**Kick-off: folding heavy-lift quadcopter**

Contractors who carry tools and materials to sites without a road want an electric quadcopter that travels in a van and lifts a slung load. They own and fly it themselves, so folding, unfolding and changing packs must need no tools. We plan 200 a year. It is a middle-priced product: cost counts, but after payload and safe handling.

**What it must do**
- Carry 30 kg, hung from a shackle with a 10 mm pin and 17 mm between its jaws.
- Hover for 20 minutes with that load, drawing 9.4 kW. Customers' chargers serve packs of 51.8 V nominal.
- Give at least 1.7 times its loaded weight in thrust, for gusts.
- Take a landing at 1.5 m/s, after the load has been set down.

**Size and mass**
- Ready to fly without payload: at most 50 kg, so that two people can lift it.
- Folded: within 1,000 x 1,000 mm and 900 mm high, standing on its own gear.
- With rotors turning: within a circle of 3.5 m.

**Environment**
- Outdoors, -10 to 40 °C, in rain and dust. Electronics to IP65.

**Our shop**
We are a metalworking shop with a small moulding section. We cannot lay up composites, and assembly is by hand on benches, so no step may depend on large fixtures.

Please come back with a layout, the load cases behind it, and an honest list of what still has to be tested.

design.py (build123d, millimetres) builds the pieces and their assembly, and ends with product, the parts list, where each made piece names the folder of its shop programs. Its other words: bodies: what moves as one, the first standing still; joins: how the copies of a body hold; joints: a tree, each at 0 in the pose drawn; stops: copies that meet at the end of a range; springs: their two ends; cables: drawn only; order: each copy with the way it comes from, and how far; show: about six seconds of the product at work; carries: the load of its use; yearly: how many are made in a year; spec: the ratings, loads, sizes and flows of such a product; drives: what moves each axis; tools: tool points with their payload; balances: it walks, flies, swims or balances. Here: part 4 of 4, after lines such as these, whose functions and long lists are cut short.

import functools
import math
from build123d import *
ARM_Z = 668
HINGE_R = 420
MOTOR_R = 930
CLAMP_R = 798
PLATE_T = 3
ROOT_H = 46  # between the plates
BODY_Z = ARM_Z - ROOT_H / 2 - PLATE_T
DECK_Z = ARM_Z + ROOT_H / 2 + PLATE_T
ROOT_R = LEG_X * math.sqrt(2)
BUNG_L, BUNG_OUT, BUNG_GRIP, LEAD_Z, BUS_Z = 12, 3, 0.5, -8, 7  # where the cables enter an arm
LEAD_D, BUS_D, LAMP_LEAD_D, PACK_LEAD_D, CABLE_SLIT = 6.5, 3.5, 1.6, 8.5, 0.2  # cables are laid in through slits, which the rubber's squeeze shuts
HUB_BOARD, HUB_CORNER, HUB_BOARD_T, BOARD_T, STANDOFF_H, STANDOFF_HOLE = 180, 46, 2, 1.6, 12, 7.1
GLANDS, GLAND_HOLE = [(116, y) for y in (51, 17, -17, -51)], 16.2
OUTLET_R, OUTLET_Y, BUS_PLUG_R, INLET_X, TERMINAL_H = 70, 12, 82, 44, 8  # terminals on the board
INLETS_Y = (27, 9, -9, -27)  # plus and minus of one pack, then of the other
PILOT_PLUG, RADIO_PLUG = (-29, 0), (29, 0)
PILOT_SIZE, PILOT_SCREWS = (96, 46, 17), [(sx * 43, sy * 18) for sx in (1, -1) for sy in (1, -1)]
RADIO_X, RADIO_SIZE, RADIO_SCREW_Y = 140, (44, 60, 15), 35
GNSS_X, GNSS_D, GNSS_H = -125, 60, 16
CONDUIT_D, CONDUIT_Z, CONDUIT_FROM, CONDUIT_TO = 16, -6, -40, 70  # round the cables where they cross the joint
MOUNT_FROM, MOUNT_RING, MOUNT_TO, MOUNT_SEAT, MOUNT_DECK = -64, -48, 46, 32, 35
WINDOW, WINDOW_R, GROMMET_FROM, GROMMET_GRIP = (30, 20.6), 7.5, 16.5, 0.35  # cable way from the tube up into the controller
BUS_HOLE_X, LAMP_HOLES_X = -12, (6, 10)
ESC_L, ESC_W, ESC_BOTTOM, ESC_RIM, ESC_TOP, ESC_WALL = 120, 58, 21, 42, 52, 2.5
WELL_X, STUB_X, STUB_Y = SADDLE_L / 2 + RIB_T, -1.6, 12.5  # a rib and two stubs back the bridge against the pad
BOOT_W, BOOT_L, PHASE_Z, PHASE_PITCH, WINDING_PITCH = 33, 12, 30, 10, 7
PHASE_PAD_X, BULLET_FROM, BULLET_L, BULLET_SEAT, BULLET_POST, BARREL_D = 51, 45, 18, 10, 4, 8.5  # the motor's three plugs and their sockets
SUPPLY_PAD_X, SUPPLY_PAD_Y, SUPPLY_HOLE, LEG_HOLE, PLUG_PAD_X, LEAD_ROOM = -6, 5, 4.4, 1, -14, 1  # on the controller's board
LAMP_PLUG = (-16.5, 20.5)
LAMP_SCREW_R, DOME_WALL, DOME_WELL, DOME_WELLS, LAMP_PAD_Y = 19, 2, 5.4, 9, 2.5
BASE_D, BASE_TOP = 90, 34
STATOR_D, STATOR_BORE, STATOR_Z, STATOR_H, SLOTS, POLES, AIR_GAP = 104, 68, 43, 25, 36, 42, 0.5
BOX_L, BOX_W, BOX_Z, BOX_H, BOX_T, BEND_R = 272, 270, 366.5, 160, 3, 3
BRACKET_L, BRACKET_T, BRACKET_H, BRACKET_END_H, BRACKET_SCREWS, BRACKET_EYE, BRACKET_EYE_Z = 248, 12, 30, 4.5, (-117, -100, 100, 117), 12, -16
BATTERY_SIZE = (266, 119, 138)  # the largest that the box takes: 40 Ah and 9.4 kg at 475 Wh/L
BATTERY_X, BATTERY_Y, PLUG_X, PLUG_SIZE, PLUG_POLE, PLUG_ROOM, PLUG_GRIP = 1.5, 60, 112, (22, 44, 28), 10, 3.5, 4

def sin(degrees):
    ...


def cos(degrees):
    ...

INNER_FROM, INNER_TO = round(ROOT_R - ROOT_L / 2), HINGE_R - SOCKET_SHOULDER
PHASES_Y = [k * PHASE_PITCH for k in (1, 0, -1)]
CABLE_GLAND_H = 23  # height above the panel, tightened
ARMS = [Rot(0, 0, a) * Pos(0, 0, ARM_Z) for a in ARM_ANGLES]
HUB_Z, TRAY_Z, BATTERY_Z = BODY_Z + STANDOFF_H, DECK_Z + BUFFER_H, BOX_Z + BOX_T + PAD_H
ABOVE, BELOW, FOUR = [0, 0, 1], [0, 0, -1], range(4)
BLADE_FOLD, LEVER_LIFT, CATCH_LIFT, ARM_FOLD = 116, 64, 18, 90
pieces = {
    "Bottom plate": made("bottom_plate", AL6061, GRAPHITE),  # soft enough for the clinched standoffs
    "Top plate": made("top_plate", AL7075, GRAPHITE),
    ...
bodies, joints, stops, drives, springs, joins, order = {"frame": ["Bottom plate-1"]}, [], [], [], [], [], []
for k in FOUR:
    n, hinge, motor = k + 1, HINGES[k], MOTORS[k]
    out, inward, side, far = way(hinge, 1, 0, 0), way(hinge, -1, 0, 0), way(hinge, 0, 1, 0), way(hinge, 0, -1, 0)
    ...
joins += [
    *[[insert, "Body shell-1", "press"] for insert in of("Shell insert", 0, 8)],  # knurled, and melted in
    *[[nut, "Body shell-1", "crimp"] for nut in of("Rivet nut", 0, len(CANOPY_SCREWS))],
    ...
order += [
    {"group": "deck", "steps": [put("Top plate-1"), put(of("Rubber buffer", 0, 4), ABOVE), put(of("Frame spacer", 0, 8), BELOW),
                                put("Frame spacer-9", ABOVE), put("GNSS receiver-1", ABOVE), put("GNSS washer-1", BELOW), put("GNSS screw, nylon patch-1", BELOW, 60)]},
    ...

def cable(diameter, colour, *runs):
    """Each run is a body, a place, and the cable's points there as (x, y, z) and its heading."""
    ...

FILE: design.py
# Rails
#   51.8 V (58.8 full), 180 A in hover at full load and 500 A at full thrust: two packs in parallel, each with its own 300 A fuse and protection board, so that one alone
#     carries the hover. Both plugs are wired alike, plus on the pack's +y pole. Their 16 mm2 leads cross under the body, which gives the slack to lift a plug out and lay
#     it aside, and end in lugs on the distribution board's 250 A terminals. From its four pairs of 180 A terminals 10 mm2 leads run through the arms to the speed
#     controllers (45 A in hover, 125 A at full thrust). They cross the hinge in a conduit, and lie in waves, which give 50 for the 33 that the fold draws.
#   12 V, 0.4 A: converter on the distribution board, for the radio link.   5 V, 0.8 A: second converter there, for the flight controller and the GNSS receiver.
#   12 V and 3.3 V on each speed controller: its gate drivers, its processor and the lamp at the arm's tip (0.1 A).
# Motors: each has its own three-phase bridge in the pod beside it, on three 10 mm2 leads whose plugs are pushed in through the boot (75 A in hover, 92 A rated, 185 A peak);
#   it is sensorless, with no brake, and the rotor is its fan.
# Signals: one CAN bus runs from the flight controller to the distribution board and on through each arm; the radio and the GNSS receiver plug into the flight controller.
# Stop: the transmitter's kill switch disarms all four bridges, as does a silent bus; pulling the two battery plugs cuts all power.
AHEAD, BACK, RISE, FALL, WORLD = (1, 0, 0), (-1, 0, 0), (0, 0, 1), (0, 0, -1), Location()
HUB_TOP, BOARD_UNDER, PILOT_TOP = HUB_Z + HUB_BOARD_T, ESC_RIM - BOARD_T, TRAY_Z + PLATE_T + PILOT_SIZE[2]
GROMMET_TO, WAVE_L, WAVE_Z = GROMMET_FROM + BUNG_L, 44, 11
INNER_WAVES = [(HINGE_R + CONDUIT_FROM - WAVE_L * j, WAVE_Z * (-1) ** j) for j in (4, 3, 2)]
OUTER_WAVES = [(HINGE_R + CONDUIT_TO + WAVE_L * j, -WAVE_Z * (-1) ** j) for j in range(1, 7)]
cables = []

for k in FOUR:
    arm, limb, hub = ARMS[k], f"arm {k + 1}", HUB_TOP - ARM_Z
    ends = [(HINGE_R + CONDUIT_FROM, CONDUIT_Z), (HINGE_R + CONDUIT_TO, CONDUIT_Z)]
    cables.append(cable(CONDUIT_D, "black", *[(body, arm, [((x, 0, z), AHEAD)]) for body, (x, z) in zip(("frame", limb), ends)]))
    for s, colour in ((1, "red"), (-1, "black")):
        y, pad = s * SUPPLY_PAD_Y, CLAMP_R + SUPPLY_PAD_X
        inner, outer = ([((x, s * LEAD_D / 2, z - 1), AHEAD)] for x, z in ends)
        cables.append(cable(LEAD_D, colour,
                            ("frame", arm, [((OUTLET_R, s * OUTLET_Y, hub + TERMINAL_H), AHEAD), *[((x, y, LEAD_Z), AHEAD) for x in (INNER_FROM - BUNG_OUT, ROOT_R)], *[((x, y, z), AHEAD) for x, z in INNER_WAVES], *inner]),
                            (limb, arm, [*outer, *[((x, y, z), AHEAD) for x, z in OUTER_WAVES], ((pad, y, GROMMET_FROM), RISE), ((pad, y, BOARD_UNDER), RISE)])))
    inner, outer = ([((x, 0, z + 3), AHEAD)] for x, z in ends)
    cables.append(cable(BUS_D, "grey",
                        ("frame", arm, [((BUS_PLUG_R, 0, hub + 6), RISE), ((BUS_PLUG_R + 14, 0, BUS_Z), AHEAD), ((ROOT_R, 0, BUS_Z), AHEAD), *[((x, 0, z), AHEAD) for x, z in INNER_WAVES], *inner]),
                        (limb, arm, [*outer, *[((x, 0, z), AHEAD) for x, z in OUTER_WAVES], *[((CLAMP_R + BUS_HOLE_X, 0, z), RISE) for z in (GROMMET_FROM, GROMMET_TO)], ((CLAMP_R + PLUG_PAD_X, 0, BOARD_UNDER - 4), RISE)])))
    for s, hole, colour in zip((1, -1), LAMP_HOLES_X, ("red", "black")):
        x = CLAMP_R + hole
        cables.append(cable(LAMP_LEAD_D, colour, (limb, arm, [((CLAMP_R + LAMP_PLUG[0] - s * 0.8, LAMP_PLUG[1], BOARD_UNDER - 4), (1, -1, -1)), ((CLAMP_R + STUB_X, STUB_Y - 2, 34.5 - s), (2, -1, 0)),
                                                              ((x, 0, GROMMET_TO), FALL), ((x, 0, GROMMET_FROM), FALL), ((x + 16, s * LAMP_PAD_Y, 0), AHEAD), ((MOTOR_R + MOUNT_TO, s * LAMP_PAD_Y, 0), AHEAD)])))
    for y in PHASES_Y:
        near = y * WINDING_PITCH / PHASE_PITCH
        cables.append(cable(LEAD_D, "black", (limb, arm, [((CLAMP_R + BULLET_FROM + BULLET_L, y, PHASE_Z), AHEAD), ((CLAMP_R + ESC_L / 2 + BOOT_L, y, PHASE_Z), AHEAD),
                                                          ((MOTOR_R - BASE_D / 2 + 2, near, STATOR_Z - 8), (1, 0, 0.8))])))
poles = [(s * BATTERY_Y + pole * PLUG_POLE, colour) for s in (-1, 1) for pole, colour in ((1, "red"), (-1, "black"))]
for (pole, colour), (x, hole), inlet, bow in zip(poles, GLANDS, INLETS_Y, (-0.5, -1.5, 1.5, 0.5)):
    plug, gland = BATTERY_Z + BATTERY_SIZE[2] + PLUG_SIZE[2], BODY_Z - CABLE_GLAND_H
    lean = 2 * math.degrees(math.atan2(hole - pole, gland - plug))
    crossing = ((PLUG_X + x) / 2 + bow * (PACK_LEAD_D + 1), (pole + hole) / 2, (plug + gland) / 2), (0, sin(lean), cos(lean))
    cables.append(cable(PACK_LEAD_D, colour, ("frame", WORLD, [((PLUG_X, pole, plug - PLUG_SIZE[2] - 12), RISE), ((PLUG_X, pole, plug), RISE), crossing, ((x, hole, gland), RISE), ((x, hole, BODY_Z + 5), RISE),
                                                               ((x - 28, (2 * hole + inlet) / 3, HUB_TOP + 20), (-50, inlet - hole, 0)), ((INLET_X, inlet, HUB_TOP + TERMINAL_H + 2), (-4, 0, -1))])))
cables += [
    cable(4, "grey", ("frame", WORLD, [((*PILOT_PLUG, HUB_TOP + 6), RISE), ((-50, 0, DECK_Z - 4), (-1, 0, 1)), ((-70, 0, TRAY_Z + 2), RISE), ((-50, 0, PILOT_TOP + 18), AHEAD), ((-29, 0, PILOT_TOP - 4), FALL)])),
    cable(3, "grey", ("frame", WORLD, [((*RADIO_PLUG, HUB_TOP + 6), RISE), ((60, -3, DECK_Z), (1, 0, 0.8)), ((95, -3, DECK_Z + 7.5), AHEAD), ((RADIO_X - RADIO_SIZE[0] / 2 + 2, -3, DECK_Z + 7.5), AHEAD)])),
    cable(3, "grey", ("frame", WORLD, [((29, 0, PILOT_TOP - 4), RISE), ((45, 0, PILOT_TOP + 12), AHEAD), ((80, 3, TRAY_Z + 4), (1, 0, -1)), ((105, 3, DECK_Z + 7.5), AHEAD), ((RADIO_X - RADIO_SIZE[0] / 2 + 2, 3, DECK_Z + 7.5), AHEAD)])),
    cable(3, "grey", ("frame", WORLD, [((-29, 14, PILOT_TOP - 4), RISE), ((-48, 13, PILOT_TOP + 18), BACK), ((GNSS_X + GNSS_D / 2, 8, DECK_Z + ROOT_H + 6), BACK)])),
]

every = lambda joint, value: {joint.format(k + 1): value for k in FOUR}
product = {
    "name": "Heavy-lift folding quadcopter drone",
    "yearly": 200,
    "pieces": pieces,
    "bodies": bodies,
    "joins": joins,
    "joints": joints,
    "stops": stops,
    "springs": springs,
    "drives": drives,
    "balances": True,
    "tools": [{"on": "Payload bracket-1", "at": [0, 0, BOX_Z + BRACKET_EYE_Z], "payload_kg": 30}],
    "carries": [{"on": ["Payload bracket-1"], "newtons": 300}],
    "cables": cables,
    "order": order,
    "show": [
        {"move": every("rotor {}", 1800), "seconds": 2.6},
        {"move": every("catch {}", CATCH_LIFT) | every("blade fold {}a", 90) | every("blade fold {}b", -90), "seconds": 0.8},
        {"move": every("latch {}", LEVER_LIFT), "seconds": 0.5},
        {"move": every("fold {}", ARM_FOLD), "seconds": 1.6},
    ],
    # IP65 holds for the body and the controllers; hinges, motors and the box are open, and drain
    "spec": {"grams": 41300, "volts": 51.8, "watts": 9400, "run_hours": 0.33, "ip": 65, "use": "aircraft, outdoor", "celsius": [-10, 40], "rpm": 2150},
}
